Hello,

We sell toys under our own brand and have them made under contract. For next autumn we want a battery walking toy robot for children from three years. It has a claw for one hand and a blaster in the other. We plan 60,000 a year, at an ex-works price of about 6.50 euros without cells.

It should walk forward on a table or a hard floor at 30 mm/s or more; carpet is not needed. While it walks, the head should look to and fro by at least 15° each way, with battle sounds and lights in the face, the chest and the blaster's tip. Children pose the arms by hand, from hanging to 90° forward, and the arms must stay where they are put. The claw has to hold 20 g and open with one finger at no more than 15 N.

It shares a carton and a shelf with the rest of our range: at most 290 mm tall and 240 mm wide with the arms down, and no more than 600 g with cells. It runs on three AA cells (IEC R6, up to 14.5 x 50.5 mm), 4.5 V. The cells may only be reached with a tool, and no fastener may come loose when they are changed.

Children will grab it while it runs. A held foot must not push with more than 15 N, and neither that nor a twisted head may break anything. It must pass EN 71-1 and EN IEC 62115.

The factory assembles by hand, with new staff each season. Please make sure that it cannot be wired up wrongly in a way that does harm, and that bought parts are common ones.

Kind regards,
Product management

## Design

**Getting two feet to walk**

The price leaves room for very little machinery, so I start with the walk. A stepping gait has to bring the weight over one foot at every step, which needs a sideways lean as a second motion. A shuffle needs none: both feet stay down, and each rolls forward but not back. The brief asks only for hard floors, so I choose the shuffle.

Each leg hangs from a hip rod at 110 mm and is rocked by a crank pin 25 mm above it. The cranks stand 180° apart and have a throw of 3 mm, so a leg swings asin(3/25) = 6.9° each way. With the ankle 85 mm below the hip, a foot strokes 2 x 85 x 3/25 = 20.4 mm, and two feet make 41 mm a turn. A second link 12 mm behind the first completes a parallelogram and keeps the sole level.

Each sole has a plain roller in front and a ratchet roller with two soft tyres behind. A loose pawl drops into the ratchet by its own weight. With 17 teeth on a 14 mm roller, a foot can slip back by π x 14/17 = 2.6 mm before it locks. Play in the joints can cost up to about 2 mm more a stroke. That leaves at least 31 mm a turn, so 60 rpm is just enough.

**One motor for feet and head**

A second motor for the head would add a motor, a drive and a lead, and the price rules it out. A 130-size motor gives about 1 mN m at 7,000 rpm on 4.5 V. To reach 60 rpm I need about 117:1. Four stages, 24/8 x 30/10 x 36/10 x 36/10, make 116.6. At 0.88 each they leave 0.001 x 116.6 x 0.6 = 0.07 N m on the crank, or 0.07/0.003 x 25/85 = 6.9 N at a foot. Dragging the full 600 g at a friction of 1 would take 5.9 N. A worm would save wheels, but at 45% efficiency with one spur stage behind it the foot gets only about 4.5 N.

The motor stands upright over a crown gear. This keeps the gearbox 23.6 mm wide and leaves room for the plugs on both sides. The gears are acetal, module 0.5, on plain steel pins. Bearings would cost money and gain nothing at these speeds.

The head takes its motion from an eccentric on the crank shaft. A fork that pivots 23 mm above the shaft swings asin(3/23) = 7.5°, and its upper end, 38 mm above the pivot, pushes a 14.5 mm arm on the neck post. The head turns 20° each way. The post is hollow for the visor lamp's wires.

**When a child holds on**

The third wheel drives its pinion through six ramped face teeth under a coil spring, and slips at about 0.12 N m on the crank. In mid-stroke a held foot then pushes with 0.12/0.003 x 25/85 = 12 N. Toward the ends the crank nears its dead centre and the push grows: 45° of crank from mid-stroke it is 12/cos 45° = 17 N. So each crank pin must drive its link through a spring preloaded above the walk's 5.9 x 85/25 = 20 N, which stays under 15 x 85/25 = 51 N over the pin's full 6 mm of travel. The 4.6 mm pin then needs 4.6 + 2 x 6 = 16.6 mm across a link at most 14.4 mm wide, so the link and its stops must widen there; their room and the price of two more springs are to be worked out. Two lugs on the neck post meet ribs in the torso just past the head's swing and take any further twist off the mechanism. A twist back from there still loads the fork. Notched ribs stop each drive link 0.15 mm past its own swing.

The clutch cannot see both feet pushed the same way, because the two cranks cancel. With stiff links, 35 N on each foot puts 35 x 85/25 = 119 N on a crank pin. The acetal pins stand that at about 21 MPa. The shaft's left end is worse off: it is 2.2 mm square from 12 mm out, 9.5 mm from the load, so it sees 119 x 9.5/1.77 = 640 MPa, and 1.41 times that when it stands on its corner. This is why the shaft is hardened to class 8.8; even so, its corners begin to yield at about 25 N a foot. The springs will hold a pin to 51 N and leave the rest to the notched ribs, so the shaft then sees at most 1.41 x 51 x 9.5/1.77 = 386 MPa.

**Fitting it under 290 mm**

The gearbox stands in the front of the torso and the cells lie across behind it, in a bay 44.4 mm high. Cells stacked under the gearbox would lift everything by that much, from 260 to about 305 mm. Laid flat there, 50 mm cells would not fit between the legs' links, which leave 26 mm. The bay is 15 mm deep and the cells sit at 14.8 mm pitch, so the largest R6 fits. The door's M2.5 screw runs in a brass insert, and an E-clip on its waisted shank keeps it in the door.

**Arms, claw and blaster**

The 20 g load and the whole arm, which I estimate at 41 g, would ask 0.061 x 9.81 x 0.105 = 0.063 N m even if all of it sat at the claw's tip. A plain friction joint would rely on a squeeze that creeps out of the plastic. I use a sprung acetal ring on the arm's root instead, which clicks every 30° and holds about 0.13 N m.

One jaw is fixed and one turns, shut by a spring of 3.4 N on a 9 mm lever. That is 0.75 N at the tip, and at a friction of 0.2 two jaws carry 0.3 N against the 0.2 N of the load. A peg with a 38° wedge pushes the moving jaw's tail aside and opens it by about 29°. I work out 10 N for the finger.

**Moulding and materials**

At 60,000 a year all my own plastic parts are injection moulded. The contacts are stamped, the springs coiled, and the crank shaft and jaw pin cold headed. Shells are ABS with walls near 1.6 mm, in halves that part along the limbs. Opening edges that shut off in the mould lean 3°, so only the neck post and the blaster's tip need a slide. Screw bosses nest in the other half and locate it. On the torso the two lowest nests are round and the four far ones are slots, which take up unlike shrinkage. Visor and chest lens are clear PS, tinted blue. The blaster's tip sticks out and takes knocks, so it is clear ABS in the same tint.

**Wires and assembly**

The front shell carries no wire. Supply, motor, speaker and two lamps each end in a keyed JST plug; the four chest lamps stand on the board. Series and ways differ, so only the two lamps can be swapped, and they have the same pin-out. One pair of wires crosses the neck and one the left shoulder, both pinched in moulded slots. The legs have none.

With motor, speaker and all lamps on, the current is 0.3 + 0.2 + 0.06 = 0.56 A, and with the motor stalled it is 1.5 A; the slide switch is good for 0.5 A. So the switch feeds only the sound chip with its lamps, 0.06 A, and the gate of a MOSFET on the board. Motor and speaker take their plus from a third wire in the supply plug, which passes the switch by, and return through that MOSFET. The chip also drives each of them through a transistor of its own, so one that fails shorted cannot keep the toy walking with the switch off.

The gearbox is closed first, round gears, motor and neck post. The legs slide onto the hip rods and are held by push-on clips, and the head closes on the post. The back shell takes contacts, speaker, switch and board, then the mechanism and the arms, and the front shell goes on with six screws. For service those six come out again.

**Check against the brief**

The model below still has stiff drive links; it is not to be released until they are changed.

- Speed: 31 to 41 mm/s at 60 rpm on paper; the low end leaves little margin, and drops under 30 mm/s once the cells give less than about 4.3 V. A second pawl, half a tooth off the first, must halve the ratchet's slip and so lift the low end to 34 mm/s; it isn't in the model yet. Then this is to be tested, also on worn cells, and I have to ask the buyer down to what voltage the 30 mm/s must hold.
- Head: met, 20° each way, and still about 17° with all the play taken off.
- Sounds and lights: a speaker and six LEDs are in place; the board's circuit and its sounds are not drawn here and are to be tested.
- Arms: the range of 0 to 90° is met, but an arm holds firmly only at its clicks, every 30°; the holding torque is to be tested, also after long storage, as the ring's leaves stay bent by about 0.4 mm in the clicks. Whether four firm poses are enough is a question for the buyer.
- Claw: 20 g and about 10 N on the peg by calculation; to be tested.
- Size: met, about 260 mm tall and 208 mm wide.
- Mass: not shown yet; I estimate 500 g with cells against the 600 g allowed, and the parts are still to be summed.
- Cells and tool: met, with three AA, a screwed door and a captive screw.
- Held foot: missed; 12 N in mid-stroke, but 17 N and more toward its ends. That nothing breaks there, or when the head is twisted, is to be tested. Before that, the neck fork's strength must be worked out for a child's twist, as the clutch cannot relieve it at the ends of its swing.
- Wiring: met at the plugs; the leads' soldered ends are not keyed and need a check in the factory. Either red swapped with the white at the switch sends the motor's current through it, and if it is the cells' red, the toy still seems to work. So the check is made at the supply plug: with 4.5 V on the cell contacts and the switch off, its middle way must be live and its switch way dead. Common parts: met but for the door's waisted screw, which I ask the buyer to allow; the pins too long for standard dowels are sold as plain model shafts.
- EN 71-1 and EN IEC 62115: to be tested.
- Price: not costed; parts, moulding and hand assembly must be added up against the 6.50 euros before release. One motor, moulded gears on plain pins, hand-posed arms and no sensors serve it.

Three weak spots stay open. A foot held near the end of its stroke pushes harder than asked. Both feet forced the same way bypass the clutch, and can bend the shaft until the springs are in. A hard knock, by my estimate from about 65 N fore and aft at the foot, may bend a leg; I must find out whether the drive link or the hip rod gives first, and thicken it.

design.py (build123d, millimetres) builds the pieces and their assembly, and ends with product, the parts list, where each made piece names the folder of its shop programs. Its other words: bodies: what moves as one, the first standing still; joins: how the copies of a body hold; joints: a tree, each at 0 in the pose drawn; stops: copies that meet at the end of a range; loops: pins that close a linkage; couples: gears, screws, belts and cables; followers: pushed along until they touch; rolls: how it runs on the floor; springs: their two ends; cables: drawn only; order: each copy with the way it comes from, and how far; show: about six seconds of the product at work; along: threaded on before the wire is fixed; bends: pressed aside as the other moves; yearly: how many are made in a year; spec: the ratings, loads, sizes and flows of such a product; drives: what moves each axis; tools: tool points with their payload. Part 1 of 4:

FILE: design.py
"""Battery walking toy robot with a claw and a blaster. It faces -y; its own left is +x."""

import math
from bisect import bisect
from functools import cache, partial
from itertools import accumulate

from build123d import *
from build123d.topology import SkipClean


FRONT, BACK = -1, 1  # halves that part across y
RIGHT, LEFT = -1, 1  # halves and limbs that part across x
INNER, OUTER = -1, 1  # halves of the left thigh
WALL = 1.6
RIB = 1.2
BOND = 0.06  # cement line under a trim
COVE = WALL / 2  # radius of the inside corners between walls
SHUT_OFF = 3  # lean of an opening's edges, where the mould's cavity shuts on its core

# Tapping screws for plastics: pilot 0.8 d, in bosses that nest in the other shell
SCREW, SCREW_LENGTH = 2.3, 8
SMALL_SCREW, SMALL_LENGTH = 2, 6
TORSO_SCREW, TORSO_LENGTH = 2.6, 10
NEST, WELL_FLOOR = 1.2, 3.0
NEST_PLAY, NEST_SLOT = 0.15, 0.6  # a slotted nest is so much longer than wide

# Axes
HIP_Z, ANKLE_Z, LEG_X = 110, 25, 35.5
STAY_Y = 12  # second side of each leg's parallelogram
CRANK_Z, THROW = 135, 3
HIP_SWING = math.degrees(math.asin(THROW / (CRANK_Z - HIP_Z)))
STOP_GAP = 0.15  # between a hip or the neck, at the end of its driven swing, and its stop
SHOULDER_X, SHOULDER_Z, ARM_LIFT = 85, 178, 90  # each arm turns square to its shoulder plate
HEAD_Z, HEAD_TURN = 229.6, -10
ELBOW_Z = {RIGHT: 145.5, LEFT: 149}
TOE_IN = {RIGHT: 15, LEFT: 18}
DROOP = 25  # of the forearms

# Head, about its centre
HEAD_R, HEAD_BOTTOM, EAR_X, EAR_R, EAR_HIGH, EAR_STEM = 27, -22.6, 22.6, 14.6, 9.8, 8
VISOR = [(19.7, 10, 1.5), (19.4, -5, 20), (17, -13.6, 4.5)]
CREST_HALF, CREST_R, CREST_AHEAD, CREST_FOOT, CREST_PEG = 7.4, 30.8, 1.5, 14.8, 4
CHIN_RIBS = [(-16.2, 7.5), (-18.4, 7), (-20.4, 6)]  # height, half length
CHIN_PLATE = [(8.6, -14.8), (7, -21.6)]
HEAD_SCREWS = [(-13.6, 17.2), (13.6, 17.2)]
HEAD_LAMP_Y, HEAD_LAMP_Z = 3, -3  # it faces the visor
NECK_D, NECK_BORE, NECK_FLANGE, NECK_KEY_Z = 11, 4.6, 16, (-22.75, -20.5)
NECK_LUG_R, NECK_LUG_TIP, NECK_LUG_HIGH, NECK_STOP_X = 12, 1.5, 3, (8.3, 10.3)  # two lugs meet four ribs of the torso
YOKE_Z, YOKE_HALF, YOKE_BORE, YOKE_PLAY = (190.6, 192.6), 7.5, 9.4, 0.3  # the neck's lower bearing, on the gearbox

# Torso rows: height, half width, depth in front, depth behind, fullness
CHEST = [(122.5, 33, 29, 26, 2.3), (137, 37, 30.5, 26, 2.3), (148, 39, 34, 27, 2.6), (162, 42, 37, 28, 3.3), (174, 43, 37.5, 28, 3.8),
    (206, 42, 36, 28, 4)]
CHEST_ENDS = ((3.5, 3), (22, 3))
PELVIS = [(93.5, 29, 24.5, 25, 2.6), (113, 30.8, 26.5, 26, 2.5), (122, 31.4, 26.8, 24, 2.4), (131, 30, 25, 22, 2.3)]
PELVIS_END, SEAT_FULLNESS = (14, 2.6), 3.4
# Shoulder plate rows, square to its leaning outer face: along, bottom, top, half depth, fullness
PLATE = [(-46, -24.5, 6, 19, 3.2), (-30, -24.5, 23.5, 22.5, 3.2), (-18, -23.5, 32.5, 24, 3.4), (-9, -22.5, 36, 24, 3.6), (0, -22, 37, 23.5, 3.6)]
PLATE_X, PLATE_LEAN = 66.5, 22
# Relief on the chest, as (x, z) of its left half
UPPER_WINDOW = [(16.8, 197.6), (32.8, 196.6), (33.4, 186.4), (16.6, 186.6)]
UPPER_FRAME = [(13.2, 200.2), (35.4, 198.8), (36.6, 183.2), (13.8, 183.2)]
LOWER_WINDOW = [(9.3, 177.2), (37.8, 178.4), (36, 168.6), (5.3, 167)]
LOWER_FRAME = [(7.8, 179.6), (40, 181), (37.8, 166.2), (1.8, 164.4)]
BREAST_PLATE = [(9.2, 205.8), (9, 201), (7.2, 193.4)]
BREAST_YOKE = [(18, 205.4), (18, 202.8), (11.2, 200.6), (10, 189.6), (11.6, 178.8), (9.4, 178.8), (8.2, 188.6)]
BREAST_BAR = [(9.6, 191), (10.4, 188.4)]
BREAST_TILE = [(6.4, 186.8), (7.2, 180.8)]
BREAST_VEE = [(5.6, 179.2), (0, 168)]
BELLY_COLUMN = [(9.3, 163.4), (9.2, 145), (6.6, 138.2)]
BELLY_TILE = [(5.4, 162.2), (5.4, 152.4)]
BELLY_OVAL, BELLY_OVAL_SIZE, BELLY_OVAL_TILT = (20.6, 157.6), (10, 3.8), 9
WAIST_TRIM = [(8, 138.2), (13, 138.2), (15, 137), (26, 139.4), (35, 139.6), (37, 153.6), (33.8, 153.2), (31.8, 149), (26.3, 147.8), (23.2, 150.7),
    (16.8, 150.3), (12.7, 145.4), (10.4, 145)]
WAIST_LAND = ((-15.2, 140), (-21.2, 153))  # the line of (y, z) at which the trim and its seat end on the flank
BELT_Z, BELT_SLOTS, BELT_SLOT = (126.4, 136.2), [(-10, 10, 133.4), (-10, 10, 129.4), (15, 33, 131.8), (-33, -15, 131.8)], 2.2
APRON = [(21, 128), (12.5, 116), (10, 104), (8, 98)]
BUCKLE = [(11.6, 128), (8.4, 116.6)]
GRILLE, GRILLE_BAR = [(5.7, 113.8), (5.7, 110), (5.7, 106.2), (5, 102.4)], 2.2  # half length, height
HIP_EYE, HIP_EYE_D = (20.2, 111.6), (12, 7, 4)
HIP_RIVET, HIP_RIVET_D = (13.9, 105.6), 1.6
HIP_STRAP = [(16.5, 105.6), (19.6, 104.6), (17.8, 99.6), (15, 100.2)]
PLATE_EYE, PLATE_EYE_D, PLATE_EYE_Y = (51.5, 191.8), 14, -24.2
PLATE_STUDS, PLATE_STUD_D = [(67.3, 195.3), (62.6, 182), (56.2, 167.6)], 5
TRIM_CORNER, TRIM_SLOPE, TRIM_PROUD = (62.5, 204.2), 16, (0.7, 2.1)
TRIM_PLAN = [(0, 28), (-7, 22.6, 10), (-15, 14, 10), (-20.5, 0, 3)]  # along the slope, ahead
TRIM_RIB = (17.8, 19.4)  # from, to ahead
TRIM_BORDER = [(37.5, 206.5), (56, 201.4), (60, 198), (68, 200.4), (72, 226), (37.5, 226)]
TORSO_SCREWS = [(hand * x, z) for x, z in ((68.5, 205.2), (44, 172), (6.5, 100)) for hand in (RIGHT, LEFT)]
TORSO_DATUM = (0, TORSO_SCREWS[-1][1])  # the two lowest nests locate the shells, and the four far ones are slots that point here
TORSO_CLEARANCE = 0.4  # of the screws' holes, as ISO 273 medium
COLLAR_Z = (203.4, 206.6)
LENS_DEEP = 3.0
CHEST_LAMPS = [(hand * 23.5, z) for hand in (RIGHT, LEFT) for z in (191.8, 172.8)]  # on the board, one in line with each window
LAMP_LEADS = 4
HIP_STOPS_Z, HIP_STOP_T = (131, 139), 2  # notched ribs round the top of each drive link

# Back pack with the bay for three AA cells (IEC R6, 14.5 x 50.5 at most)
PACK_HALF, PACK_Z, PACK_Y = 31.2, (124.8, 203.6), 36.6
BAY_HALF, BAY_Z, BAY_FLOOR = 28.15, (127, 171.4), 20
CELL_D, CELL_LONG, CELL_PITCH, CELL_Y = 14.3, 50.3, 14.8, 27.4
CELL_Z = [sum(BAY_Z) / 2 + k * CELL_PITCH for k in (-1, 0, 1)]
CONTACT_T, CONTACT_WIDE, CONTACT_HIGH, CONTACT_TAG, TAG_LONG = 0.5, 11, 12, 2.4, 7
CONTACT_SPRING = dict(wire=0.5, outer=4.8, active_coils=3.5, free_length=8, fitted_length=2 * (BAY_HALF - CONTACT_T) - CELL_LONG)
CONTACT_LIP = 0.85  # ahead of a plate: a cell's pip, 1 mm at least, reaches past it, and a flat end does not
DOOR_HALF, DOOR_TOP, DOOR_TAB_X, DOOR_SCREW_Z = 29, BAY_Z[1] + WALL, 20, 120.6
# Captive door screw: its thread backs out of a brass insert into the door's collar, and an E-clip on its waist keeps it in the door
DOOR_SCREW, DOOR_SCREW_LENGTH, DOOR_PITCH, DOOR_THREAD, DOOR_WAIST = 2.5, 10, 0.45, 3.5, 1.9
INSERT_D, INSERT_LONG, E_CLIP_D, E_CLIP_T = 3.5, 4, 4.5, 0.5
DOOR_EAR = 3.7
DOOR_SEAT = PACK_Y - WALL - (E_CLIP_T + DOOR_THREAD + 0.3)
SPEAKER_D, SPEAKER_Z = 27, 186.9
SWITCH_X, SWITCH_Z, SWITCH_Y, SWITCH_EARS, SWITCH_TRAVEL = -22.5, 187.5, 29.4, 15, 3
BOARD_SIZE, BOARD_T, BOARD_Y, BOARD_Z = (53, 43), 1.6, 12.6, 174.5
BOARD_SCREWS, BOARD_RESTS = [(-16, 167), (16, 167)], [(-17, 193), (17, 193)]
WIRE_D, WIRE_SQUEEZE = 0.9, 0.1
NECK_GRIP, ARM_GRIP = (5.4, 177.6), (38.6, 192)  # where the wires to the head (y, z) and to the left arm (x, z) are pinched
# JST sockets, as (x, z): they stand on both sides of the gearbox, where a finger reaches them
SOCKETS = {"supply": (-21.5, 157), "motor": (-22.5, 164.5), "visor": (-22.5, 182.3), "speaker": (22.5, 164.5), "blaster": (22.5, 182.3)}
# Series and ways: only the two lamps, which have one pin-out, share a plug. The supply's ways are switch, plus and minus; the speaker's lead leaves the middle one empty
PLUG_TYPES = {"supply": ("PH", 3), "motor": ("PH", 2), "visor": ("ZH", 2), "speaker": ("ZH", 3), "blaster": ("ZH", 2)}
JST = {"PH": dict(pitch=2, end=1.95, deep=4.5, high=6, mated=8), "ZH": dict(pitch=1.5, end=1.5, deep=3.5, high=4.5, mated=5.6)}
SOCKET_WALL, SOCKET_FLOOR, PLUG_KEY = 0.55, 1.2, 1

# Shoulder root and detent, along the axis from the arm's centre
ROOT_D, ROOT_END_D, ROOT_FLANGE_D, ROOT_SQUARE = 14, 9, 19, 10
ROOT_X = (17.05, 19.25, 21.5, 28.2, 32)  # ends of the drum, journal, flange, square and end journal
STOP_HALF, STOP_R = 4, 13
DETENT_R, DETENT_NUB, DETENT_LEAF, DETENT_X = 10.7, 12, 1.5, (21.9, 27.9)
DETENT_NOTCHES = (45, 15, -15, -45)
NOTCH_R, NOTCH_FLANK, NOTCH_LONG = 11.7, 22, 2.5

# Gearbox, as (y, z); module 0.5, 24/8 x 30/10 x 36/10 x 36/10 = 116.6 : 1
MODULE, SHIFT, CENTRE_PLAY = 0.5, 0.3, 0.05
MOTOR_TEETH, CROWN_TEETH, PINION_TEETH, SECOND_TEETH, WHEEL_TEETH = 8, 24, 10, 30, 36
RATIO = CROWN_TEETH / MOTOR_TEETH * SECOND_TEETH * WHEEL_TEETH**2 / PINION_TEETH**3
MESH_WAYS = (180, 70, 137)  # from the crank shaft to the clutch, on to the second gear, on to the crown gear
CASE_HALF, PIN_D, PIN_LONG, ROD_D = 11.8, 2, 20, 3
CLUTCH_PIN, PIN_PLAY = 22, 0.1  # the clutch's pin is long enough to take the free spring and its washer before the cover goes on
CLUTCH_PIN_X = (1 - CASE_HALF, 1 - CASE_HALF + CLUTCH_PIN)
CASE = [(-5, 105), (16.5, 105), (16.5, 115), (11.5, 122), (11.5, 150), (5, 156), (5, 163), (2.5, 170), (2.5, 181), (-5.7, 181), (-5.7, 193.6),
    (-24.4, 193.6), (-24.4, 127), (-15, 117), (-5, 113)]
CASE_FRONT, CASE_R, CASE_WALL = min(y for y, z in CASE), 2.6, 1.5
CASE_SCREWS = [(-1, 177.4), (6.6, 147.5), (6.6, 121), (-12.5, 121.6)]
CROWN_X, SECOND_X, CLUTCH_X, OUTPUT_X = (-4.3, -2.8, 3.2), (-0.9, 2.1, 6.2), (-6.5, -1.3, 2.8, 5.8), (-10, -6, -2, 1.8)
CLUTCH_DOGS, CLUTCH_SEAT, CLUTCH_WASHER = 6, 4.3, 0.3
GATE_FLAT = 3  # from the axis: a flat on the clutch pinion's collar sinks its gate clear of the second gear
CLUTCH_SPRING = dict(wire=0.5, outer=5, active_coils=2.25, free_length=6.2, fitted_length=3.5)
SHAFT_HALF, SHAFT_ROUND, SHAFT_SQUARE = 19.7, {RIGHT: 15.7, LEFT: 12}, 2.2
ECCENTRIC_D, ECCENTRIC_X, CRANK_X, CRANK_PIN = 11, (12.1, 15.6), (15.7, 19.8), 4.6
CRANK_LEAD = 0.7  # chamfer round a crank's back, which eases the neck fork's prongs aside
FORK_Z, FORK_X, FORK_POST, NECK_ARM, NECK_ARM_Z, NECK_BALL = 158, (12.5, 15.3), 4.6, 14.5, 196, 4.4
FORK_SEAT, FORK_REST = FORK_X[0] - 0.15, 6.6  # the fork slides on its post's shoulder and on a collar round the top screw
FORK_SWING = math.degrees(math.asin(THROW / (FORK_Z - CRANK_Z)))
NECK_SWING = math.degrees(math.asin((NECK_ARM_Z - FORK_Z) * math.tan(math.radians(FORK_SWING)) / NECK_ARM))
HIP_ROD, STAY_ROD, ROD_PRESS = 55, 45, 0.08
HIP_CLIP_X, HIP_CLIP_D, HIP_CLIP_HIGH = 23.15, 9.7, 1.3  # push-on washers keep the legs on the hip rod

# Legs, about the plane of their seam
# Drive link and stay are channels, open toward the middle
LINK_X, LINK_T, LINK_JOGGLE, LINK_HUB, LINK_HALF, STAY_HALF = 21.5, 3, (104, 84), 7, 7.2, 4
LINK_FLANGE, STAY_FLANGE, LINK_TAPER_Z = 2, 1.6, 126
LINK_EDGE = [(20, 128), (13.2, 116), (13.2, 98), (20, 84), (29, 62), (32, 30), (32, 18)]  # of the flanges: x, z
STAY_EDGE = [*LINK_EDGE[:2], (13.2, 101), (24.5, 85), *LINK_EDGE[4:]]
LINK_BRACES = (105, 98.5, 92, 85.5)  # where the zigzag rib meets one flange and the other
# Height, front, back, half width, fullness
THIGH = [(36, -24, 23, 18, 2.7), (72, -25, 24, 18.5, 2.8), (84, -24, 23, 17.5, 2.8), (98, -19.5, 21.5, 15.4, 2.6), (125.4, -16, 20, 14, 2.5)]
THIGH_ENDS = ((24, 2.6), (16, 2.2))
THIGH_BULGE, THIGH_BULGE_ENDS = [(43, -19, 19, 24.5, 2.5), (104, -19, 19, 24.5, 2.5)], ((26, 2.4), (30, 2))
THIGH_SCREWS = [(0, 79), (0, 68)]
THIGH_RINGS = [((0, HIP_Z), 22, 15), ((-1, 76), 26, 19.4)]  # place, diameter, height
THIGH_SLASH = [(-23.6, 60.4), (-22.7, 60.4), (-20, 68.4), (-20.9, 68.4)]  # a low rib beside the knee pad: y, z
THIGH_HEM = [(38.9, 0), (38.5, 9), (35.8, 14), (32.2, 19), (26, 24), (18, 28)]  # radius about the ankle, x
PELVIS_CLEAR = [(0, 92), (14, 92.6), (21.5, 95.4), (27, 100.4), (30.6, 107), (32.2, 115), (32.8, 121), (35, 128)]  # x, z
CAP_D, CAP_HIGH, CAP_STEM, CAP_STEM_LONG = 17, 2.6, 3.6, 2.2
CAP_FOOT = [(0, -CAP_STEM_LONG), (CAP_STEM / 2 - 0.3, -CAP_STEM_LONG), (CAP_STEM / 2, 0.3 - CAP_STEM_LONG), (CAP_STEM / 2, 0)]
KNEE_PAD = [(10.6, 100, 11), (15.2, 85, 20), (9.2, 66.6, 11)]
SEAM, SEAM_DEEP = 0.5, 0.25  # the line that carries the shells' seam on over knee pad and toe trim
KNEE_RIBS = [(94.6, 8.6), (89, 11), (83.4, 11.6), (77.8, 10.2), (72.4, 7.2)]  # height, half length
# Y, height over the waist, half width, fullness
BOOT = [(-48.5, 41, 28.5, 2.8), (-20, 45.6, 28.5, 2.6), (-10, 50.5, 28.5, 2.5), (0, 52, 28.5, 2.5), (12, 50, 28, 2.5), (43, 44, 27.5, 2.5)]
BOOT_ENDS, BOOT_WAIST, BOOT_BOTTOM = ((23, 2.45), (26, 2.4)), 10, 8
BOOT_MOUTH, BOOT_NOTCH = 9.2, 12.5  # half widths of the floor's opening, and of its notches for the sole's hooks
BOOT_LUGS, BOOT_LUG_D, BOOT_LUG_Z = (-26, -10, 6, 22), 11, 17
INSTEP_AT, INSTEP_SLOPE = (-32, 44), 40
# Steps of the instep, each as its outline and how proud it stands: flank, tongue, toe cap
INSTEP = [([(11.4, 22), (13.6, -12)], 0.6), ([(7.8, 23), (7.8, -5)], 1.2), ([(0, 1.4), (8.6, 1), (15, -11), (15, -14), (0, -14.4)], 1.7)]
INSTEP_TILE = [(0, -2.6), (7, -3), (12, -11.4), (0, -11.8)]
TOE_TRIM = [(2, 32.6), (4, 28), (14.8, 30.2), (14.8, 27), (8, 23.2), (17.8, 21.4), (17.8, 18.2), (8, 15.2), (13.4, 12), (13.4, 8.5)]
TOE_SCREW = (-39.5, 30.5)
PAWL_AT, ANKLE_PIN, ANKLE_HUB = (34.4, 16.6), 45, 5
SOLE_Z, SOLE = (1.5, BOOT_BOTTOM), [(28.2, -48.5, 22), (28.8, -8, 200), (27.6, 43, 25)]
SOLE_HOOKS, HOOK_HALF, PAWL_GAP = (-17, 10), 3, 1.7
PAWL_STOP, PAWL_LIFT = (24.5, 28.5, 19.7), 11  # from, to, height of the blade over the pawl
ROLLER_Y, ROLLER_D, ROLLER_HALF, AXLE = (-31, 24), 14, 8, 30
RATCHET_TEETH, RATCHET_R, RATCHET_HALF, TYRE_SEAT = 17, (5.3, 6.3), 3, 10.6  # the tyres stand clear of the pawl's side play

# Arms; forearm sizes run from the elbow along s (ahead, -y) and t (up, z)
SHOULDER_R, SKIRT_R, SKIRT_TAPER, SKIRT_Z = 17.6, 17, 5, {RIGHT: 156, LEFT: 161.5}
ARM_SCREWS = [(7.5, -5), (-4, 10.5)]
ELBOW_STUB, ELBOW_NECK, ELBOW_FLANGE = 14.8, 6.2, 8  # radii
ELBOW_FLOOR, ELBOW_WALL = 2.6, 3.2  # of the upper arm, and of the neck that it closes round
CLAW_ARM, CLAW_ARM_ENDS = {RIGHT: (20.6, 16.4), LEFT: (16.4, 16)}, ((1.4, 0), (17, 2))  # bulge of each half at elbow and cuff
CUFF_S, CUFF_R, WRIST_S, WRIST_R = 22.5, 15.3, 42.3, 14.4
GUN_ARM_R, GUN_ARM_S = 15.4, 29
ARM_RINGS, ARM_RING_R = (15.5, 22), 17.4
FIST_S, FIST_HALF, THUMB_AT = (20, 51.5), 16, (-35, 7.5)
FIST_HIGH, FIST_ENDS = {RIGHT: 12, LEFT: 18}, ((16, 2.3), (11, 2.3))
FOREARM_SCREWS = {RIGHT: [(6, -5), (-18, -6)], LEFT: [(5, -6), (-39, -6)]}
JAW_S, JAW_OPEN, JAW_HALF, TONGUE_END, TONGUE_HALF = WRIST_S + 4.2, 33, 12, 55, 3.3
# X, ahead of its pin
JAW = [(4, 2.5, 0.6), (6.2, -0.6, 1), (11.5, 2, 2), (22.5, 13, 6), (20.5, 26, 8), (0.15, 41, 0.6), (0.15, 34.6, 0.6), (13.4, 23.6, 8),
    (15.2, 14.6, 6), (8, 8, 3), (4, 7.5, 0.6)]
JAW_POCKET = [(6, 3), (9.4, 3.3), (18.2, 12), (19.3, 15), (18, 22.6), (16.6, 24.9), (7, 32.2), (6, 31.6), (13.6, 25.4), (15.3, 22.4), (16.3, 15),
    (14, 11.1), (9.2, 6.9), (6, 6)]
JAW_SPRING_S, JAW_TAIL = JAW_S - 9, 11.2
JAW_SPRING = dict(wire=0.4, outer=4, active_coils=8, free_length=15.5, fitted_length=10.5)
PEG_S, PEG_D, PEG_TOP, PEG_TRAVEL = JAW_S - 14.5, 6, 22, 7
PEG_SEAT = 0.8
PEG_SPRING = dict(wire=0.3, outer=3, active_coils=16, free_length=24, fitted_length=PEG_TOP - WALL - PEG_SEAT)
BLASTER_T, GRIP_S, MUZZLE_S, TIP_LONG = 23, (30, 39), 83, 24
BLASTER_BLOCKS = [(16, 31, -5, 5.5, 5.4), (28.5, 39.5, -5.2, 8.5, 7.6), (37, 61, -5, 6, 6)]  # s from, to, t from, to, half width
BLASTER_SCREWS = [(-23, 0.2), (-53, 0.5)]
BARREL = [(0, 58), (7.4, 58), (7.4, 60.5, 0.6), (5.8, 60.6), (5.6, 76), (6.5, 77), (6.5, MUZZLE_S - 0.1, 1), (0, MUZZLE_S)]  # radius, s

# ---------------------------------------------------------------- sculpted bodies and moulding features
X, Y, Z = Vector(1, 0, 0), Vector(0, 1, 0), Vector(0, 0, 1)
SkipClean.clean = False  # faces of balls and lofts stay as they are made
add = partial(add, clean=False)


def sin(degrees):
    return math.sin(math.radians(degrees))


def cos(degrees):
    return math.cos(math.radians(degrees))


def tan(degrees):
    return math.tan(math.radians(degrees))


def polar(radius, degrees):
    return radius * cos(degrees), radius * sin(degrees)


def arch(s, a0, a1, high, n, base, slope, tilt):
    """A half section at s, from a0 to a1 across. n: 2 an ellipse, 3 full, 6 nearly square. It leans in by slope, the draft."""
    mid, half, high = (a0 + a1) / 2, (a1 - a0) / 2, high - base
    lean = min(slope * high, 0.6 * half)
    turns = [k * math.pi / 200 for k in range(201)]
    rise = [math.sin(t) ** (2 / n) if 0 < k < 200 else 0 for k, t in enumerate(turns)]
    fine = [(mid + (half - lean * r) * math.copysign(abs(math.cos(t)) ** (2 / n), math.cos(t)), base + high * r) for t, r in zip(turns, rise)]
    run = [0, *accumulate(math.dist(a, b) for a, b in zip(fine, fine[1:]))]
    spots = [(bisect(run, far := run[-1] * k / 14) - 1, far) for k in range(1, 14)]
    flat = [fine[0], *([p + (q - p) * (far - run[i]) / (run[i + 1] - run[i]) for p, q in zip(fine[i], fine[i + 1])] for i, far in spots), fine[-1]]
    points = [Vector(s - tilt * h, a, h) for a, h in flat]
    ways = [Vector(-tilt * way * high, -lean, way * high).normalized() * (run[-1] / 14) for way in (1, -1)]
    return Edge.make_spline(points, ways, parameters=list(range(15)), scale=False)


def closing(row, depth, power):
    """Rows that close an end over depth: a dome of that fullness, or with power 0 a flat end with an edge radius."""
    s, a0, a1, high, n = row
    mid, half, cone, out = (a0 + a1) / 2, (a1 - a0) / 2, min(0.04 * high / abs(depth), 0.3), []
    for f in (0.07, 0.15, 0.3, 0.45, 0.6, 0.72, 0.82, 0.9, 0.95, 0.985, 1) if power else (0.3, 0.6, 0.8, 0.93, 1):
        if power:
            out.append((s + depth * ((1 - cone) * (1 - (1 - f**power) ** (1 / power)) + cone * f), mid - half * f, mid + half * f, high * f, n))
        else:
            edge = abs(depth) * (1 - f)
            out.append((s + depth * (1 - math.sqrt(1 - f * f)), a0 + edge, a1 - edge, high - edge, n))
    return out


def even(rows, ease, count=26, fine=8):
    """Rows at even steps along the given ones, with the corners between them eased over that length."""
    steps = [math.hypot(b[0] - a[0], max(abs(v - u) for u, v in zip(a[1:4], b[1:4]))) for a, b in zip(rows, rows[1:])]
    run, last, line = [0, *accumulate(steps)], (count - 1) * fine, []
    for i in range(last + 1):
        k = min(bisect(run, far := run[-1] * i / last), len(steps)) - 1
        line.append([p + (q - p) * (far - run[k]) / steps[k] for p, q in zip(rows[k], rows[k + 1])])
    for _ in range(round(2 * (ease * last / run[-1]) ** 2)):
        line[1:-1] = [[(p + 2 * q + r) / 4 for p, q, r in zip(*three)] for three in zip(line, line[1:], line[2:])]
    return line[::fine]


def body(rows, wall=0.0, start=None, end=None, at=Plane.XY, base=None, tilt=0.0, ease=4.0):
    """A smooth half body that stands on the plane at, through rows (along, from, to across, height, fullness).
    start, end: (depth, fullness) closes that end. With wall: the room inside it (negative: a skin that much proud of it)."""
    slope = lambda k, i: (rows[min(k + 1, len(rows) - 1)][i] - rows[max(k - 1, 0)][i]) / (rows[min(k + 1, len(rows) - 1)][0] - rows[max(k - 1, 0)][0])
    laid = [(r[0], *(r[i] + way * wall * math.hypot(1, slope(k, i)) for i, way in ((1, 1), (2, -1), (3, -1))), r[4]) for k, r in enumerate(rows)]
    for way, how in ((1, start), (-1, end)):
        first, *rest = laid[::way]
        if how:
            laid = (closing((first[0] + way * wall, *first[1:]), way * max(how[0] - wall, 1), how[1]) + rest)[::way]
    laid = even(laid, ease)
    base = -1.0 * (wall > 0) if base is None else base
    near = [(laid[max(k - 1, 0)], laid[min(k + 1, len(laid) - 1)]) for k in range(len(laid))]
    steep = [min(math.hypot(1, max(abs(b[1] - a[1]), abs(b[2] - a[2])) / (b[0] - a[0])), 5) for a, b in near]
    skin = Shell.make_loft([Wire([at * arch(*r, base, tan(1.5) * s, tan(tilt))]) for r, s in zip(laid, steep)]).face()
    *rims, first, last = sorted(skin.edges(), key=lambda edge: at.to_local_coords(edge @ 0.5).Z)
    chords = [Edge.make_line(edge @ 0, edge @ 1) for edge in (first, last)]
    return Solid(Shell([skin, Face(Wire([*rims, *chords])), *(Face(Wire(pair)) for pair in zip((first, last), chords))]))


def spot(axis, u, v, level):
    """The point at that level along an axis; u and v are the two other coordinates, in the order x, y, z."""
    return Vector(level, u, v) if axis is X else Vector(u, level, v) if axis is Y else Vector(u, v, level)


def outline(axis, points, level, r=0.0, inset=0.0):
    """A closed outline through corners (u, v) or (u, v, radius), moved in by inset."""
    corners = [Vector(p[0], p[1]) for p in points]
    hand = math.copysign(1, sum(a.cross(b).Z for a, b in zip(corners, corners[1:] + corners[:1])))
    bends = []
    for k, corner in enumerate(corners):
        a, b = (corner - corners[k - 1]).normalized(), (corners[(k + 1) % len(corners)] - corner).normalized()
        turn, radius = math.atan2(a.cross(b).Z, a.dot(b)), points[k][2] if len(points[k]) > 2 else r
        corner += Z.cross(a + b) * (hand * inset / (1 + a.dot(b)))
        radius = radius and max(radius - inset * math.copysign(1, turn * hand), 0.15)
        leg, rise = radius * abs(math.tan(turn / 2)), radius / math.cos(turn / 2) - radius
        bends.append([spot(axis, p.X, p.Y, level)
            for p in ((corner - a * leg, corner + (b - a).normalized() * rise, corner + b * leg) if leg > 1e-6 else (corner,))])
    edges = []
    for before, bend in zip(bends[-1:] + bends, bends):
        edges += [Edge.make_line(before[-1], bend[0])] + ([Edge.make_three_point_arc(*bend)] if len(bend) > 1 else [])
    return edges


def prism(axis, points, start, end, draft=1.0, r=0.0, inset=0.0):
    """An outline drawn at start and extruded along an axis to end; it narrows by the draft."""
    near, far = outline(axis, points, start, r, inset), outline(axis, points, end, r, inset + abs(end - start) * tan(draft))
    if not draft:
        return Solid.extrude(Face(Wire(near)), axis * (end - start))
    sides = []
    for a, b in zip(near, far):
        if a.geom_type == GeomType.LINE:
            sides.append(Face(Wire.make_polygon([a @ 0, a @ 1, b @ 1, b @ 0])))
        elif abs(abs((b.arc_center - a.arc_center).dot(axis)) - (b.arc_center - a.arc_center).length) < 1e-11:
            way = (a @ 0 - a.arc_center).cross(a % 0)
            sides.append(Face.revolve(Edge.make_line(a @ 0, b @ 0), math.degrees(a.length / a.radius), Axis(a.arc_center, way)))
        else:
            sides.append(Face.make_surface_from_curves(a, b))
    return Solid(Shell([Face(Wire(near)), Face(Wire(far)), *sides]))


def rod(axis, at, d, start, end, draft=0.5):
    """A round boss or core pin, d across at start."""
    place, length = Plane(spot(axis, *at, start), z_dir=axis * math.copysign(1, end - start), x_dir=spot(axis, 3, 4, 0)), abs(end - start)
    return Solid.make_cone(d / 2, d / 2 - length * tan(draft), length, place) if draft else Solid.make_cylinder(d / 2, length, place)


def turned(axis, points, r=0.0, at=(0, 0), side=None, past=0):
    """A profile of (radius, along[, corner radius]) revolved about an axis; with side, the half that lies that way, and so many degrees past it."""
    out = axis.cross(side) * -cos(past) - side * sin(past) if side else spot(axis, 0.6, 0.8, 0)
    face = Plane(spot(axis, *at, 0), x_dir=out, z_dir=out.cross(axis)) * Face(Wire(outline(Z, points, 0, r)))
    return Solid.revolve(face, 180 + 2 * past if side else 360, Axis(spot(axis, *at, 0), axis))


def ball(radius, side, past=0.0):
    """The half of a ball that lies toward side, and so many degrees past its middle."""
    return Solid.make_sphere(radius, Plane((0, 0, 0), z_dir=side), angle1=-past)


def block(x, y, z):
    """A box between the pairs of coordinates."""
    return Solid.make_box(*(abs(b - a) for a, b in (x, y, z)), Plane((min(x), min(y), min(z))))


def box(u0, u1, v0, v1):
    return [(u0, v0), (u1, v0), (u1, v1), (u0, v1)]


def flipped(points, hand=-1):
    return [(hand * p[0], *p[1:]) for p in points]


def both(points):
    """A symmetric outline from its left half."""
    return [*points, *flipped([p for p in points[::-1] if p[0]])]


def cut(*tools):
    add(list(tools), mode=Mode.SUBTRACT)


def keep(tool):
    add(tool, mode=Mode.INTERSECT)


def panel(tool, skin, way, r=0.0):
    """What a proud skin leaves of a tool, with the edge of its face rounded."""
    pad = (tool & skin).solid()
    if not r:
        return pad
    face = max((f for f in pad.faces() if f.geom_type not in (GeomType.PLANE, GeomType.CONE, GeomType.CYLINDER)),
        key=lambda f: f.area * f.normal_at().dot(way))
    return pad.fillet(r, face.outer_wire().edges())


def depth(solid, axis, at):
    """How far a solid reaches from the parting along an axis."""
    return max(abs(point.dot(axis)) for point, _ in solid.find_intersection_points(Axis(spot(axis, *at, 0), axis)))


def rib(axis, points, side, end=45.0, start=-0.4):
    """A rib that grows thicker from the parting toward the wall."""
    return prism(axis, points, side * start, side * end, -0.5)


def flat_face(solid, way):
    """The plane face that looks most nearly that way."""
    return max(solid.faces().filter_by(GeomType.PLANE), key=lambda face: face.normal_at().dot(way))


def coved(room, way):
    """A room with the corner round its floor filleted."""
    return room.fillet(COVE, flat_face(room, way).edges())


def roots(solid, way):
    """The edges round all that stands on the largest face that looks that way."""
    floor = max((face for face in solid.faces().filter_by(GeomType.PLANE) if face.normal_at().dot(way) > 0.99), key=lambda face: face.area)
    return [edge for wire in floor.inner_wires() for edge in wire.edges()]


def slot_outline(at, toward, wide, long):
    """The outline of a slot that points toward a place."""
    turn = math.degrees(math.atan2(toward[1] - at[1], toward[0] - at[0]))
    return [(at[0] + u * cos(turn) - v * sin(turn), at[1] + u * sin(turn) + v * cos(turn), wide / 2 - 0.1)
        for u, v in box(-long / 2, long / 2, -wide / 2, wide / 2)]


def pilot(axis, at, d, mouth, end):
    """The cored hole that a tapping screw cuts its thread in."""
    return rod(axis, at, round(0.8 * d, 1) + 0.05, mouth, end)


def bosses(axis, places, side, heads, room, d=SCREW, gap=0.0, datum=None):
    """Takes the screw bosses out of a shell's room: wells in the half that the heads go in, cored pilots in the other.
    With gap both stop short of the parting, and a link lies between them. Nests far from a datum are slots, which take up unlike shrinkage."""
    solids, holes = [], []
    for at in places:
        far = depth(room, axis, at)
        if side == heads:
            solids.append(rod(axis, at, 2 * d + 2.6, side * (gap or -0.4), side * (far + 8), -0.5))
            wide, levels = 2 * d + NEST_PLAY, (side * (gap - 0.8), side * (gap + NEST))
            slotted = datum and math.dist(at, datum) > 10 * d
            holes.append(prism(axis, slot_outline(at, datum, wide, wide + NEST_SLOT), *levels, 0.5) if slotted else rod(axis, at, wide, *levels))
        else:
            solids.append(rod(axis, at, 2 * d + 0.3 * (not gap) - 0.8 * tan(0.5), -side * 0.4, side * (gap + 1 if gap else far + 8), -0.5))
            solids += [rod(axis, at, 2 * d + 1.4, side * gap, side * (far + 8), -0.5)] * bool(gap)
            holes.append(pilot(axis, at, d, heads * (gap + NEST + 0.1), side * min(far - 0.6, 8 * d - gap - NEST)))
    cut(*solids)
    add(holes)


def wells(axis, places, heads, d=SCREW, gap=0.0, clearance=0.2):
    """The holes that take the screws' heads and shanks."""
    cut(*(rod(axis, at, d + clearance, heads * (gap + 0.5), heads * (gap + 5), 0) for at in places))
    cut(*(rod(axis, at, 2 * d + 0.2, heads * (gap + WELL_FLOOR), heads * 45, -0.5) for at in places))


def spigots(axis, places, heads, d=SCREW, gap=0.0):
    """The ends of the pilot bosses, which stand over the parting and locate the other shell."""
    end = heads * (gap + NEST)
    return [rod(axis, at, 2 * d, 0, end) - pilot(axis, at, d, end + heads * 0.1, -end) for at in places]


def saddle(d, side, v, deep=None):
    """The outline of a half bore that opens toward the parting."""
    floor = side * (deep or d / 2)
    return [(-side * 0.8, v - d / 2 - 0.03), (floor, v - d / 2, d / 2 - 0.05), (floor, v + d / 2, d / 2 - 0.05), (-side * 0.8, v + d / 2 + 0.03)]


def oval(centre, size, tilt):
    """An ellipse of those half axes, extruded forward with draft."""
    places = [(Plane(spot(Y, *centre, y), x_dir=(cos(tilt), 0, sin(tilt)), z_dir=-Y), more) for y, more in ((-15, 0.35), (-45, -0.15))]
    return Solid.make_loft([Wire([Edge.make_ellipse(*(half + more for half in size), place)]) for place, more in places], ruled=True)


def coil(size):
    """A coil spring at its fitted length."""
    with BuildPart() as spring:
        with BuildSketch():
            Circle(size["outer"] / 2)
            Circle(size["outer"] / 2 - size["wire"], mode=Mode.SUBTRACT)
        extrude(amount=size["fitted_length"])
    return spring.part


# ---------------------------------------------------------------- head
def head_barrel(wall):
    """Flattens the helmet under the ear pods."""
    x = EAR_X - wall
    return turned(X, [(0, -x - 0.5), (30, -x + 0.5), (30, x - 0.5), (0, x + 0.5)])


@cache
def head_outside(side):
    with BuildPart() as outside:
        add(ball(HEAD_R, Y * side))
        if side == FRONT:
            add(panel(prism(Y, both(CHIN_PLATE), -6, -30, 1, 1.2, -0.3), ball(HEAD_R + 0.35, -Y), -Y))
            add([panel(prism(Y, box(-half, half, z - 0.7, z + 0.7), -6, -30, 0, 0.65), ball(HEAD_R + 0.9, -Y), -Y) for z, half in CHIN_RIBS])
            cut(prism(Y, both(VISOR), -12, -30, -1))
        else:
            add([turned(Y, [(0, 2), (3.7, 2), (3.5, 18.2, 0.6), (0, 18.2)], at=at) for at in HEAD_SCREWS])
            wells(Y, HEAD_SCREWS, BACK)
        keep(head_barrel(0))
        cut(turned(Z, [(0, HEAD_BOTTOM - 0.2), (20, HEAD_BOTTOM + 0.5), (20, -30), (0, -30)]))
    return outside.part


def neck_key(play=0.0):
    """The square of the neck post, which the head's floor closes on."""
    return prism(Z, [polar(NECK_D / 2 - 0.1 + play, 90 * k) for k in range(4)], NECK_KEY_Z[0] - 10 * play, NECK_KEY_Z[1] + 10 * play, 0)


@cache
def head_inside(side):
    room = ball(HEAD_R - WALL, Y * side, 3)
    with BuildPart() as inside:
        add(room)
        keep(head_barrel(WALL))
        cut(turned(Z, [(0, HEAD_BOTTOM + 1.7), (20, HEAD_BOTTOM + 2.4), (20, -30), (0, -30)]))
        if side == BACK:  # lamp post
            cut(rib(Y, box(-3.2, 3.2, HEAD_LAMP_Z - 1.2, HEAD_LAMP_Z + 1.2), side, start=HEAD_LAMP_Y - 1))
            add(prism(Y, box(-1.7, 1.7, HEAD_LAMP_Z - 2, HEAD_LAMP_Z + 2), 0, HEAD_LAMP_Y + LAMP_LEADS + 5, 0.5))
            add(rod(Y, (0, HEAD_LAMP_Z), 3.9, 0, HEAD_LAMP_Y))
        x, z = HEAD_SCREWS[1]  # ribs tie the bosses to each other and to the wall
        cut(rib(Y, box(-x, x, z - 0.5, z + 0.5), side), *(rib(Y, box(hand * x - 0.75, hand * x + 0.75, z, HEAD_R), side) for hand in (RIGHT, LEFT)))
        bosses(Y, HEAD_SCREWS, side, BACK, room)
        add(neck_key(0.07) & prism(Y, box(-8, 8, NECK_KEY_Z[0] - 0.7, NECK_KEY_Z[1] + 0.7), -side, side * 8, SHUT_OFF))
        add([rod(X, (0, 0), EAR_STEM + 0.1, hand * 19, hand * 26, 0) for hand in (RIGHT, LEFT)])
        add(rod(Z, (0, 0), CREST_PEG + 0.1, 23, 29, 0))
    return inside.part


def head_spigots():
    return spigots(Y, HEAD_SCREWS, BACK)


def make_head_front():
    with BuildPart() as shell:
        add(head_outside(FRONT))
        cut(head_inside(FRONT))
        add(head_spigots())
    return shell.part


def make_head_back():
    with BuildPart() as shell:
        add(head_outside(BACK))
        cut(head_inside(BACK))
    return shell.part


@cache
def visor_outside():
    with BuildPart() as outside:
        add(prism(Y, both(VISOR), -8, -30, 1, inset=0.1) & ball(HEAD_R - 0.1, -Y))
        add(prism(Y, both([(14, 12.8), (10, -15.6)]), -8, -30, 1, 2) & ball(HEAD_R - WALL - BOND, -Y))  # flange
    return outside.part


def visor_inside():
    return ball(HEAD_R - LENS_DEEP + 0.3, -Y)


def make_visor():
    with BuildPart() as lens:
        add(visor_outside())
        cut(visor_inside())
    return lens.part


@cache
def crest_outside():
    with BuildPart() as outside:
        ridge = turned(X, [(0, -CREST_HALF - 0.5), (CREST_R - 3, -CREST_HALF + 0.1, 0.4), (CREST_R + 0.2, 0, 1), (CREST_R - 3, CREST_HALF - 0.1, 0.4),
            (0, CREST_HALF + 0.5)], at=(-CREST_AHEAD, 0))
        add(ridge.rotate(Axis((0, -CREST_AHEAD, 0), X), 180))
        louvres = [(-23.4 + 0.7 * k + du, 16.2 + 1.7 * k + dv) for k in range(4) for du, dv in ((0.05, 0), (0.7, 0.2))]
        keep(prism(X, [(-23.5, CREST_FOOT), *louvres, (-19.6, 32), (11.5, 32), (12.5, CREST_FOOT)], -10, 10, 0))
    return outside.part


@cache
def crest_inside():
    with BuildPart() as inside:
        add(ball(HEAD_R + BOND, Z).rotate(Axis.Z, 90))
        cut(rod(Z, (0, 0), CREST_PEG, 24, 29, 0))
    return inside.part


def make_crest():
    with BuildPart() as crest:
        add(crest_outside())
        cut(crest_inside())
    return crest.part


def make_ear_pod():
    with BuildPart() as pod:
        with BuildSketch(Plane.XZ):
            Ellipse(EAR_R, EAR_HIGH - 0.8)
            Ellipse(EAR_R - WALL, EAR_HIGH - 0.8 - WALL, mode=Mode.SUBTRACT)
            Rectangle(EAR_R, EAR_HIGH, align=Align.MIN, mode=Mode.INTERSECT)
        revolve(axis=Axis.Z)
        add(rod(Z, (0, 0), EAR_STEM - 0.05, -2.4, EAR_HIGH - 2.2, -0.5))
        cut(rod(Z, (0, 0), EAR_STEM - 2.4, -2.4, EAR_HIGH - 2.6, 1))
    return pod.part


def neck_lug(x):
    """Half the width of a stop lug: its flanks lie square on the torso's ribs at the ends of the swing."""
    return NECK_LUG_TIP + (NECK_LUG_R - x) * tan(NECK_SWING)


def make_neck_post():
    """Hollow for the visor lamp's wires, and grooved for the gearbox's yoke; about the head's centre."""
    arm_z, under, (low, high) = NECK_ARM_Z - HEAD_Z, COLLAR_Z[0] - 0.2 - HEAD_Z, NECK_KEY_Z
    foot, shoulder, journal = YOKE_Z[0] - YOKE_PLAY - HEAD_Z, YOKE_Z[1] + YOKE_PLAY - HEAD_Z, YOKE_BORE / 2 - 0.2
    with BuildPart() as post:
        add(turned(Z, [(0, foot - 1.5), (NECK_D / 2 - 0.1, foot - 1.4, 0.3), (NECK_D / 2 - 0.1, foot), (journal, foot), (journal, shoulder),
            (NECK_D / 2, shoulder), (NECK_D / 2, under - 1.5), (NECK_FLANGE / 2, under - 1.4), (NECK_FLANGE / 2, under), (NECK_D / 2, under),
            (NECK_D / 2, low), (0, low)]))
        lug = [(4, -neck_lug(4) + 1.4), (NECK_D / 2, -neck_lug(NECK_D / 2)), (NECK_LUG_R, -NECK_LUG_TIP, 0.5), (NECK_LUG_R + 0.1, 0)]
        add(pair(prism(Z, [*lug, *((u, -v, *rest) for u, v, *rest in lug[-2::-1])], under - NECK_LUG_HIGH, under, 0)))
        add(neck_key())
        add(rod(Z, (0, 0), NECK_FLANGE - 3, high, high + 1.5, 0))
        add(turned(X, [(0, 4), (3, 4), (1.5, NECK_ARM - 2.4), (1.45, NECK_ARM - 1), (0, NECK_ARM - 1)], at=(0, arm_z)))
        add(turned(X, [(0, -NECK_BALL / 2), (NECK_BALL / 2, -NECK_BALL / 2, NECK_BALL / 2 - 0.05),
            (NECK_BALL / 2, NECK_BALL / 2, NECK_BALL / 2 - 0.05), (0, NECK_BALL / 2)], at=(0, arm_z)).moved(Pos(NECK_ARM)))
        cut(neck_bore())
    return post.part


def neck_bore():
    foot, (low, high) = YOKE_Z[0] - HEAD_Z - 15, NECK_KEY_Z
    return turned(Z, [(0, foot), (NECK_D / 2 - 2, foot), (NECK_D / 2 - 2.3, low - 3), (NECK_BORE / 2 + 0.1, low - 1), (NECK_BORE / 2, high + 2.5),
        (0, high + 2.5)])


# ---------------------------------------------------------------- torso
def upright(rows, side):
    """Symmetric rows as a half body takes them."""
    return [(z, -half, half, front if side == FRONT else back, n) for z, half, front, back, n in rows]


@cache
def chest(side, wall=0.0):
    return body(upright(CHEST, side), wall, *CHEST_ENDS, at=Plane((0, 0, 0), x_dir=Z, z_dir=Y * side))


@cache
def pelvis(side, wall=0.0):
    rows = PELVIS if side == FRONT else [(*row[:-1], SEAT_FULLNESS) for row in PELVIS]
    return body(upright(rows, side), wall, PELVIS_END, at=Plane((0, 0, 0), x_dir=Z, z_dir=Y * side))


@cache
def plate(side, wall=0.0):
    """Half of the left shoulder plate."""
    at = Plane((PLATE_X, 0, SHOULDER_Z), x_dir=(cos(PLATE_LEAN), 0, -sin(PLATE_LEAN)), z_dir=-Y)
    front = body(PLATE, wall, end=(3, 0), at=at, tilt=1.5, ease=2.5)
    return front if side == FRONT else front.mirror(Plane.XZ)


def pair(*solids):
    """Features of the left side, with their twins on the right."""
    return [*solids, *(s.mirror(Plane.YZ) for s in solids)]


def land(low, high):
    """All that lies behind a line of (y, z): it blunts a trim's edge where the body falls away under it."""
    lean = (high[0] - low[0]) / (high[1] - low[1])
    return prism(X, [(low[0] - 8 * lean, low[1] - 8), (high[0] + 8 * lean, high[1] + 8), (-2, high[1] + 8), (-2, low[1] - 8)], -45, 45, 0)


def relief(points, skin, r, edge=0.0):
    """A raised panel on the front of the torso."""
    return panel(prism(Y, points, -5, -45, 1, r, -0.45), skin, -Y, edge)


TRIM_PLACE = Pos(TRIM_CORNER[0], 0, TRIM_CORNER[1]) * Rot(0, TRIM_SLOPE, 0)


def pack(wall=0.0):
    """The hump on the back that holds cells, speaker and switch."""
    foot = (PACK_HALF, DOOR_TOP - wall, wall + 2 * COVE) if wall else (PACK_HALF, PACK_Z[0], 4)  # inside, it is the room over the cell bay
    hump = prism(Y, both([(PACK_HALF, PACK_Z[1], 9), foot]), 3, PACK_Y - wall, 0.6, inset=wall)
    return coved(hump, Y) if wall else hump.fillet(1.2, hump.faces().sort_by(Axis.Y)[-1].edges())


# Contacts as (end of the bay, lowest cell, highest cell); the cells lie in series, the lowest with its minus end to the right
CONTACTS = [(RIGHT, 0, 0), (LEFT, 0, 1), (RIGHT, 1, 2), (LEFT, 2, 2)]


def bay():
    """The cell bay, with slots for the contacts and the seat of the door."""
    top, face = PACK_Y + 1, BAY_HALF - CONTACT_T
    with BuildPart() as room:
        add(prism(Y, box(-BAY_HALF, BAY_HALF, *BAY_Z), BAY_FLOOR, top, -0.5))
        fillet(flat_face(room.part, -Y).edges().filter_by(Axis.X), COVE)  # at the ends, the contacts stand on the floor
        cut(*(prism(Y, box(-20, 20, z + CELL_PITCH / 2 - 0.9, z + CELL_PITCH / 2 + 0.9), BAY_FLOOR - 1, BAY_FLOOR + 4, 4) for z in CELL_Z[:2]))
        fillet(roots(room.part, -Y), COVE)
        for hand, low, high in CONTACTS:
            for z, way in ((CELL_Z[low] - CONTACT_HIGH / 2, 1), (CELL_Z[high] + CONTACT_HIGH / 2, -1)):
                lip = [(BAY_HALF + 1, z - way * 1.6), (face - CONTACT_LIP, z - way * 1.6), (face - CONTACT_LIP, z + way), (face - 0.03, z + way),
                    (face - 0.03, z + way * 0.2), (BAY_HALF + 1, z + way * 0.2)]
                cut(prism(Y, flipped(lip, hand), BAY_FLOOR - 1, BAY_FLOOR + CONTACT_WIDE, 0.5))
            if low == high:
                add(block((hand * (BAY_HALF - 1.2), hand * BAY_HALF), (BAY_FLOOR - 2, BAY_FLOOR + 1),
                    (CELL_Z[low] - CONTACT_TAG / 2 - 0.4, CELL_Z[low] + CONTACT_TAG / 2 + 0.4)))
        add(prism(Y, box(-DOOR_HALF - 0.2, DOOR_HALF + 0.2, 110, DOOR_TOP + 0.15), PACK_Y - WALL, top, -1))
        add([block((hand * DOOR_TAB_X - 3.3, hand * DOOR_TAB_X + 3.3), (PACK_Y - 3.4, top), (BAY_Z[1] - 1, DOOR_TOP + 0.15))
            for hand in (RIGHT, LEFT)])
    return room.part

@cache
def torso_outside(side):
    low, high = chest(side, -0.8), chest(side, -1.5)
    with BuildPart() as outside:
        add([chest(side), pelvis(side)])
        add(pair(plate(side)))
        add(pair(panel(prism(Y, TRIM_BORDER, 0, side * 30, 1, 2.5), plate(side, -TRIM_PROUD[0]), Z)))
        add(turned(Z, [(0, 203), (13, 203), (12.5, COLLAR_Z[1] - 0.4, 0.6), (0, COLLAR_Z[1])], side=Y * side))
        add(panel(prism(Y, both(BREAST_YOKE), 0, side * 45, 1, 0.7, -0.5), chest(side, -0.6), Y * side))
        belt = prism(Y, box(-45, 45, *BELT_Z), 0, side * 40, 1)
        if side == FRONT:
            add(belt.cut(*(prism(Y, box(x0, x1, z - BELT_SLOT / 2, z + BELT_SLOT / 2), -25, -45, -1,
                0.6).fuse(prism(Y, box(x0, x1, z - BELT_SLOT / 2, z + BELT_SLOT / 2), -25, -5, 1, 0.6)) for x0, x1, z in BELT_SLOTS)) & low)
            add(pair(relief(UPPER_FRAME, high, 2.5, 1.1), relief(LOWER_FRAME, high, 1.2, 0.8),
                panel(oval(BELLY_OVAL, BELLY_OVAL_SIZE, BELLY_OVAL_TILT), low, -Y, 0.6)))
            add([relief(both(points), high, 0.9, 0.55) for points in (BREAST_BAR, BREAST_VEE)] + [relief(both(BREAST_TILE), low, 0.8, 0.5)])
            add(panel(prism(Y, both(BREAST_PLATE), 0, -45, 1, 1, -0.45), high, -Y))
            add(relief(both(BELLY_COLUMN), low, 1.2, 0.5))
            add(relief(both(BELLY_TILE), high, 0.9, 0.45))
            apron, bars = pelvis(side, -0.8), pelvis(side, -1.6)
            add([panel(prism(Y, both(APRON), -5, -45, 1, 2), apron, -Y), *pair(relief(HIP_STRAP, apron, 0.8, 0.4))])
            add([relief(box(-half, half, z - GRILLE_BAR / 2, z + GRILLE_BAR / 2), bars, 0.9, 0.5) for half, z in GRILLE])
            add([relief(both(BUCKLE), bars, 0.9, 0.5), *pair(panel(rod(Y, HIP_RIVET, HIP_RIVET_D + 0.3, -15, -30, 1), apron, -Y, 0.4))])
            eye = panel(rod(Y, HIP_EYE, HIP_EYE_D[0] + 0.6, -5, -40, 1), pelvis(side, -2.0), -Y, 1.0)
            nut = [(HIP_EYE[0] + u, HIP_EYE[1] + v) for u, v in (polar(HIP_EYE_D[2] / 2 + 0.6, 60 * k) for k in range(6))]
            groove = rod(Y, HIP_EYE, HIP_EYE_D[1] - 0.6, -5, -40, -1) - prism(Y, nut, -4, -41, 1) - pelvis(side, -1.2)
            add(pair((eye - groove).solid()))
            add(pair(turned(Y, [(0, -15), (PLATE_EYE_D / 2 + 2.4, -15), (PLATE_EYE_D / 2 + 1.2, PLATE_EYE_Y - 0.8, 0.6), (0, PLATE_EYE_Y - 0.8)],
                at=PLATE_EYE)))
            add(pair(*(panel(rod(Y, at, PLATE_STUD_D + 0.4, -12, -30, 1), plate(side, -TRIM_PROUD[0]), -Y, 0.55) for at in PLATE_STUDS)))
            cut(*pair(rod(Y, PLATE_EYE, PLATE_EYE_D + 0.2, PLATE_EYE_Y, -30, -1), rod(Y, PLATE_EYE, CAP_STEM + 0.1, -19, -30, 0)))
            cut(*pair(*(prism(Y, window, -15, -45, -1, 0.8, 0.1) for window in (UPPER_WINDOW, LOWER_WINDOW))))
            cut(*pair((prism(Y, WAIST_TRIM, -5, -45, -1, 0.6, -0.1) - chest(side, 0.5) - Pos(0, 0.2, 0) * land(*WAIST_LAND)).solid()))
        else:
            add(belt & low)  # the back, with its speaker holes and switch slot
            add(pack())
            for hand in (RIGHT, LEFT):  # coves at the foot of its flanks
                flank = outside.edges().filter_by(GeomType.BSPLINE).filter_by_position(Axis.X, *sorted((hand * BAY_HALF, hand * PACK_HALF)))
                fillet(flank.filter_by_position(Axis.Z, *BAY_Z).sort_by(SortBy.LENGTH)[-1], COVE)
            add(prism(Y, box(-DOOR_EAR, DOOR_EAR, DOOR_SCREW_Z - DOOR_EAR, PACK_Z[0] + 2), DOOR_SEAT, 20, -1, 3.2))
            cut(bay())
            cut(rod(Y, (0, DOOR_SCREW_Z), INSERT_D, DOOR_SEAT + 1, DOOR_SEAT - INSERT_LONG - 1.5, 0))
            cut(*(rod(Y, (u, SPEAKER_Z + v), 1.8, PACK_Y - 2, PACK_Y + 1, 0) for r, count in ((0, 1), (4.5, 6), (9, 12))
                for u, v in (polar(r, 360 * k / count) for k in range(count))))
            cut(prism(Y, box(SWITCH_X - 1.8, SWITCH_X + 1.8, SWITCH_Z - 1.9 - SWITCH_TRAVEL / 2, SWITCH_Z + 1.9 + SWITCH_TRAVEL / 2), PACK_Y - 2,
                PACK_Y + 1, -1, 0.3))
            wells(Y, TORSO_SCREWS, BACK, TORSO_SCREW, clearance=TORSO_CLEARANCE)
    return outside.part


LEAN = Rot(0, PLATE_LEAN, 0)
SHOULDER_AXIS = Pos(SHOULDER_X, 0, SHOULDER_Z) * LEAN


def shoulder_ribs(side):
    """The end bearing, the detent's notched rib and a stop, about the left shoulder's axis."""
    drum, journal, flange, key, end = ROOT_X
    stop = (-STOP_R - 0.2, -ROOT_FLANGE_D / 2 + 0.2) if side == BACK else (STOP_HALF, STOP_HALF + 3.2)
    return [rib(Y, box(-key - 0.1 - WALL, -key - 0.1, -33, 9), side), rib(Y, box(-flange - 2.9, -flange - 0.9, -33, 12.6), side),
            rib(Y, box(-flange + 0.4, -drum - 1, *stop), side, start=STOP_HALF if side == BACK else ROOT_FLANGE_D / 2 + 0.4)]


def shoulder_bores(side):
    """Room for the left arm's root and detent ring."""
    drum, journal, flange, key, end = ROOT_X
    ring = -flange, -flange - 4
    foot, half = NOTCH_R - NOTCH_LONG * sin(NOTCH_FLANK), NOTCH_LONG * cos(NOTCH_FLANK)
    notches = [prism(X, [(side * (r * cos(a) - t * sin(a)), r * sin(a) + t * cos(a)) for r, t in ((foot, -half), (NOTCH_R, 0), (foot, half))],
        *ring, 0) for a in DETENT_NOTCHES]
    return [rod(X, (0, 0), ROOT_D + 0.3, 2 - drum, -flange, 0), rod(X, (0, 0), ROOT_END_D + 0.3, -end, 0.5 - key, 0),
        rod(X, (0, 0), 2 * DETENT_R + 0.8, *ring, 0).fuse(*notches)]


def hip_stops(side):
    return pair(*(rib(Y, box(LINK_X - 3, LINK_X + 7, z - HIP_STOP_T / 2, z + HIP_STOP_T / 2), side) for z in HIP_STOPS_Z))


def bay_wall():
    """The cell bay from inside the torso, with the hip stops and the gearbox's cradle rib that stand on its floor."""
    with BuildPart() as wall:
        add(prism(Y, box(-BAY_HALF - WALL, BAY_HALF + WALL, BAY_Z[0] - WALL, DOOR_TOP), BAY_FLOOR - WALL, 40, -0.5))
        add([*hip_stops(BACK), rib(Y, box(-10, 10, CRANK_Z - RIB / 2, CRANK_Z + RIB / 2), BACK, BAY_FLOOR, CASE[3][0])])
        fillet(roots(wall.part, -Y), COVE)
    return wall.part
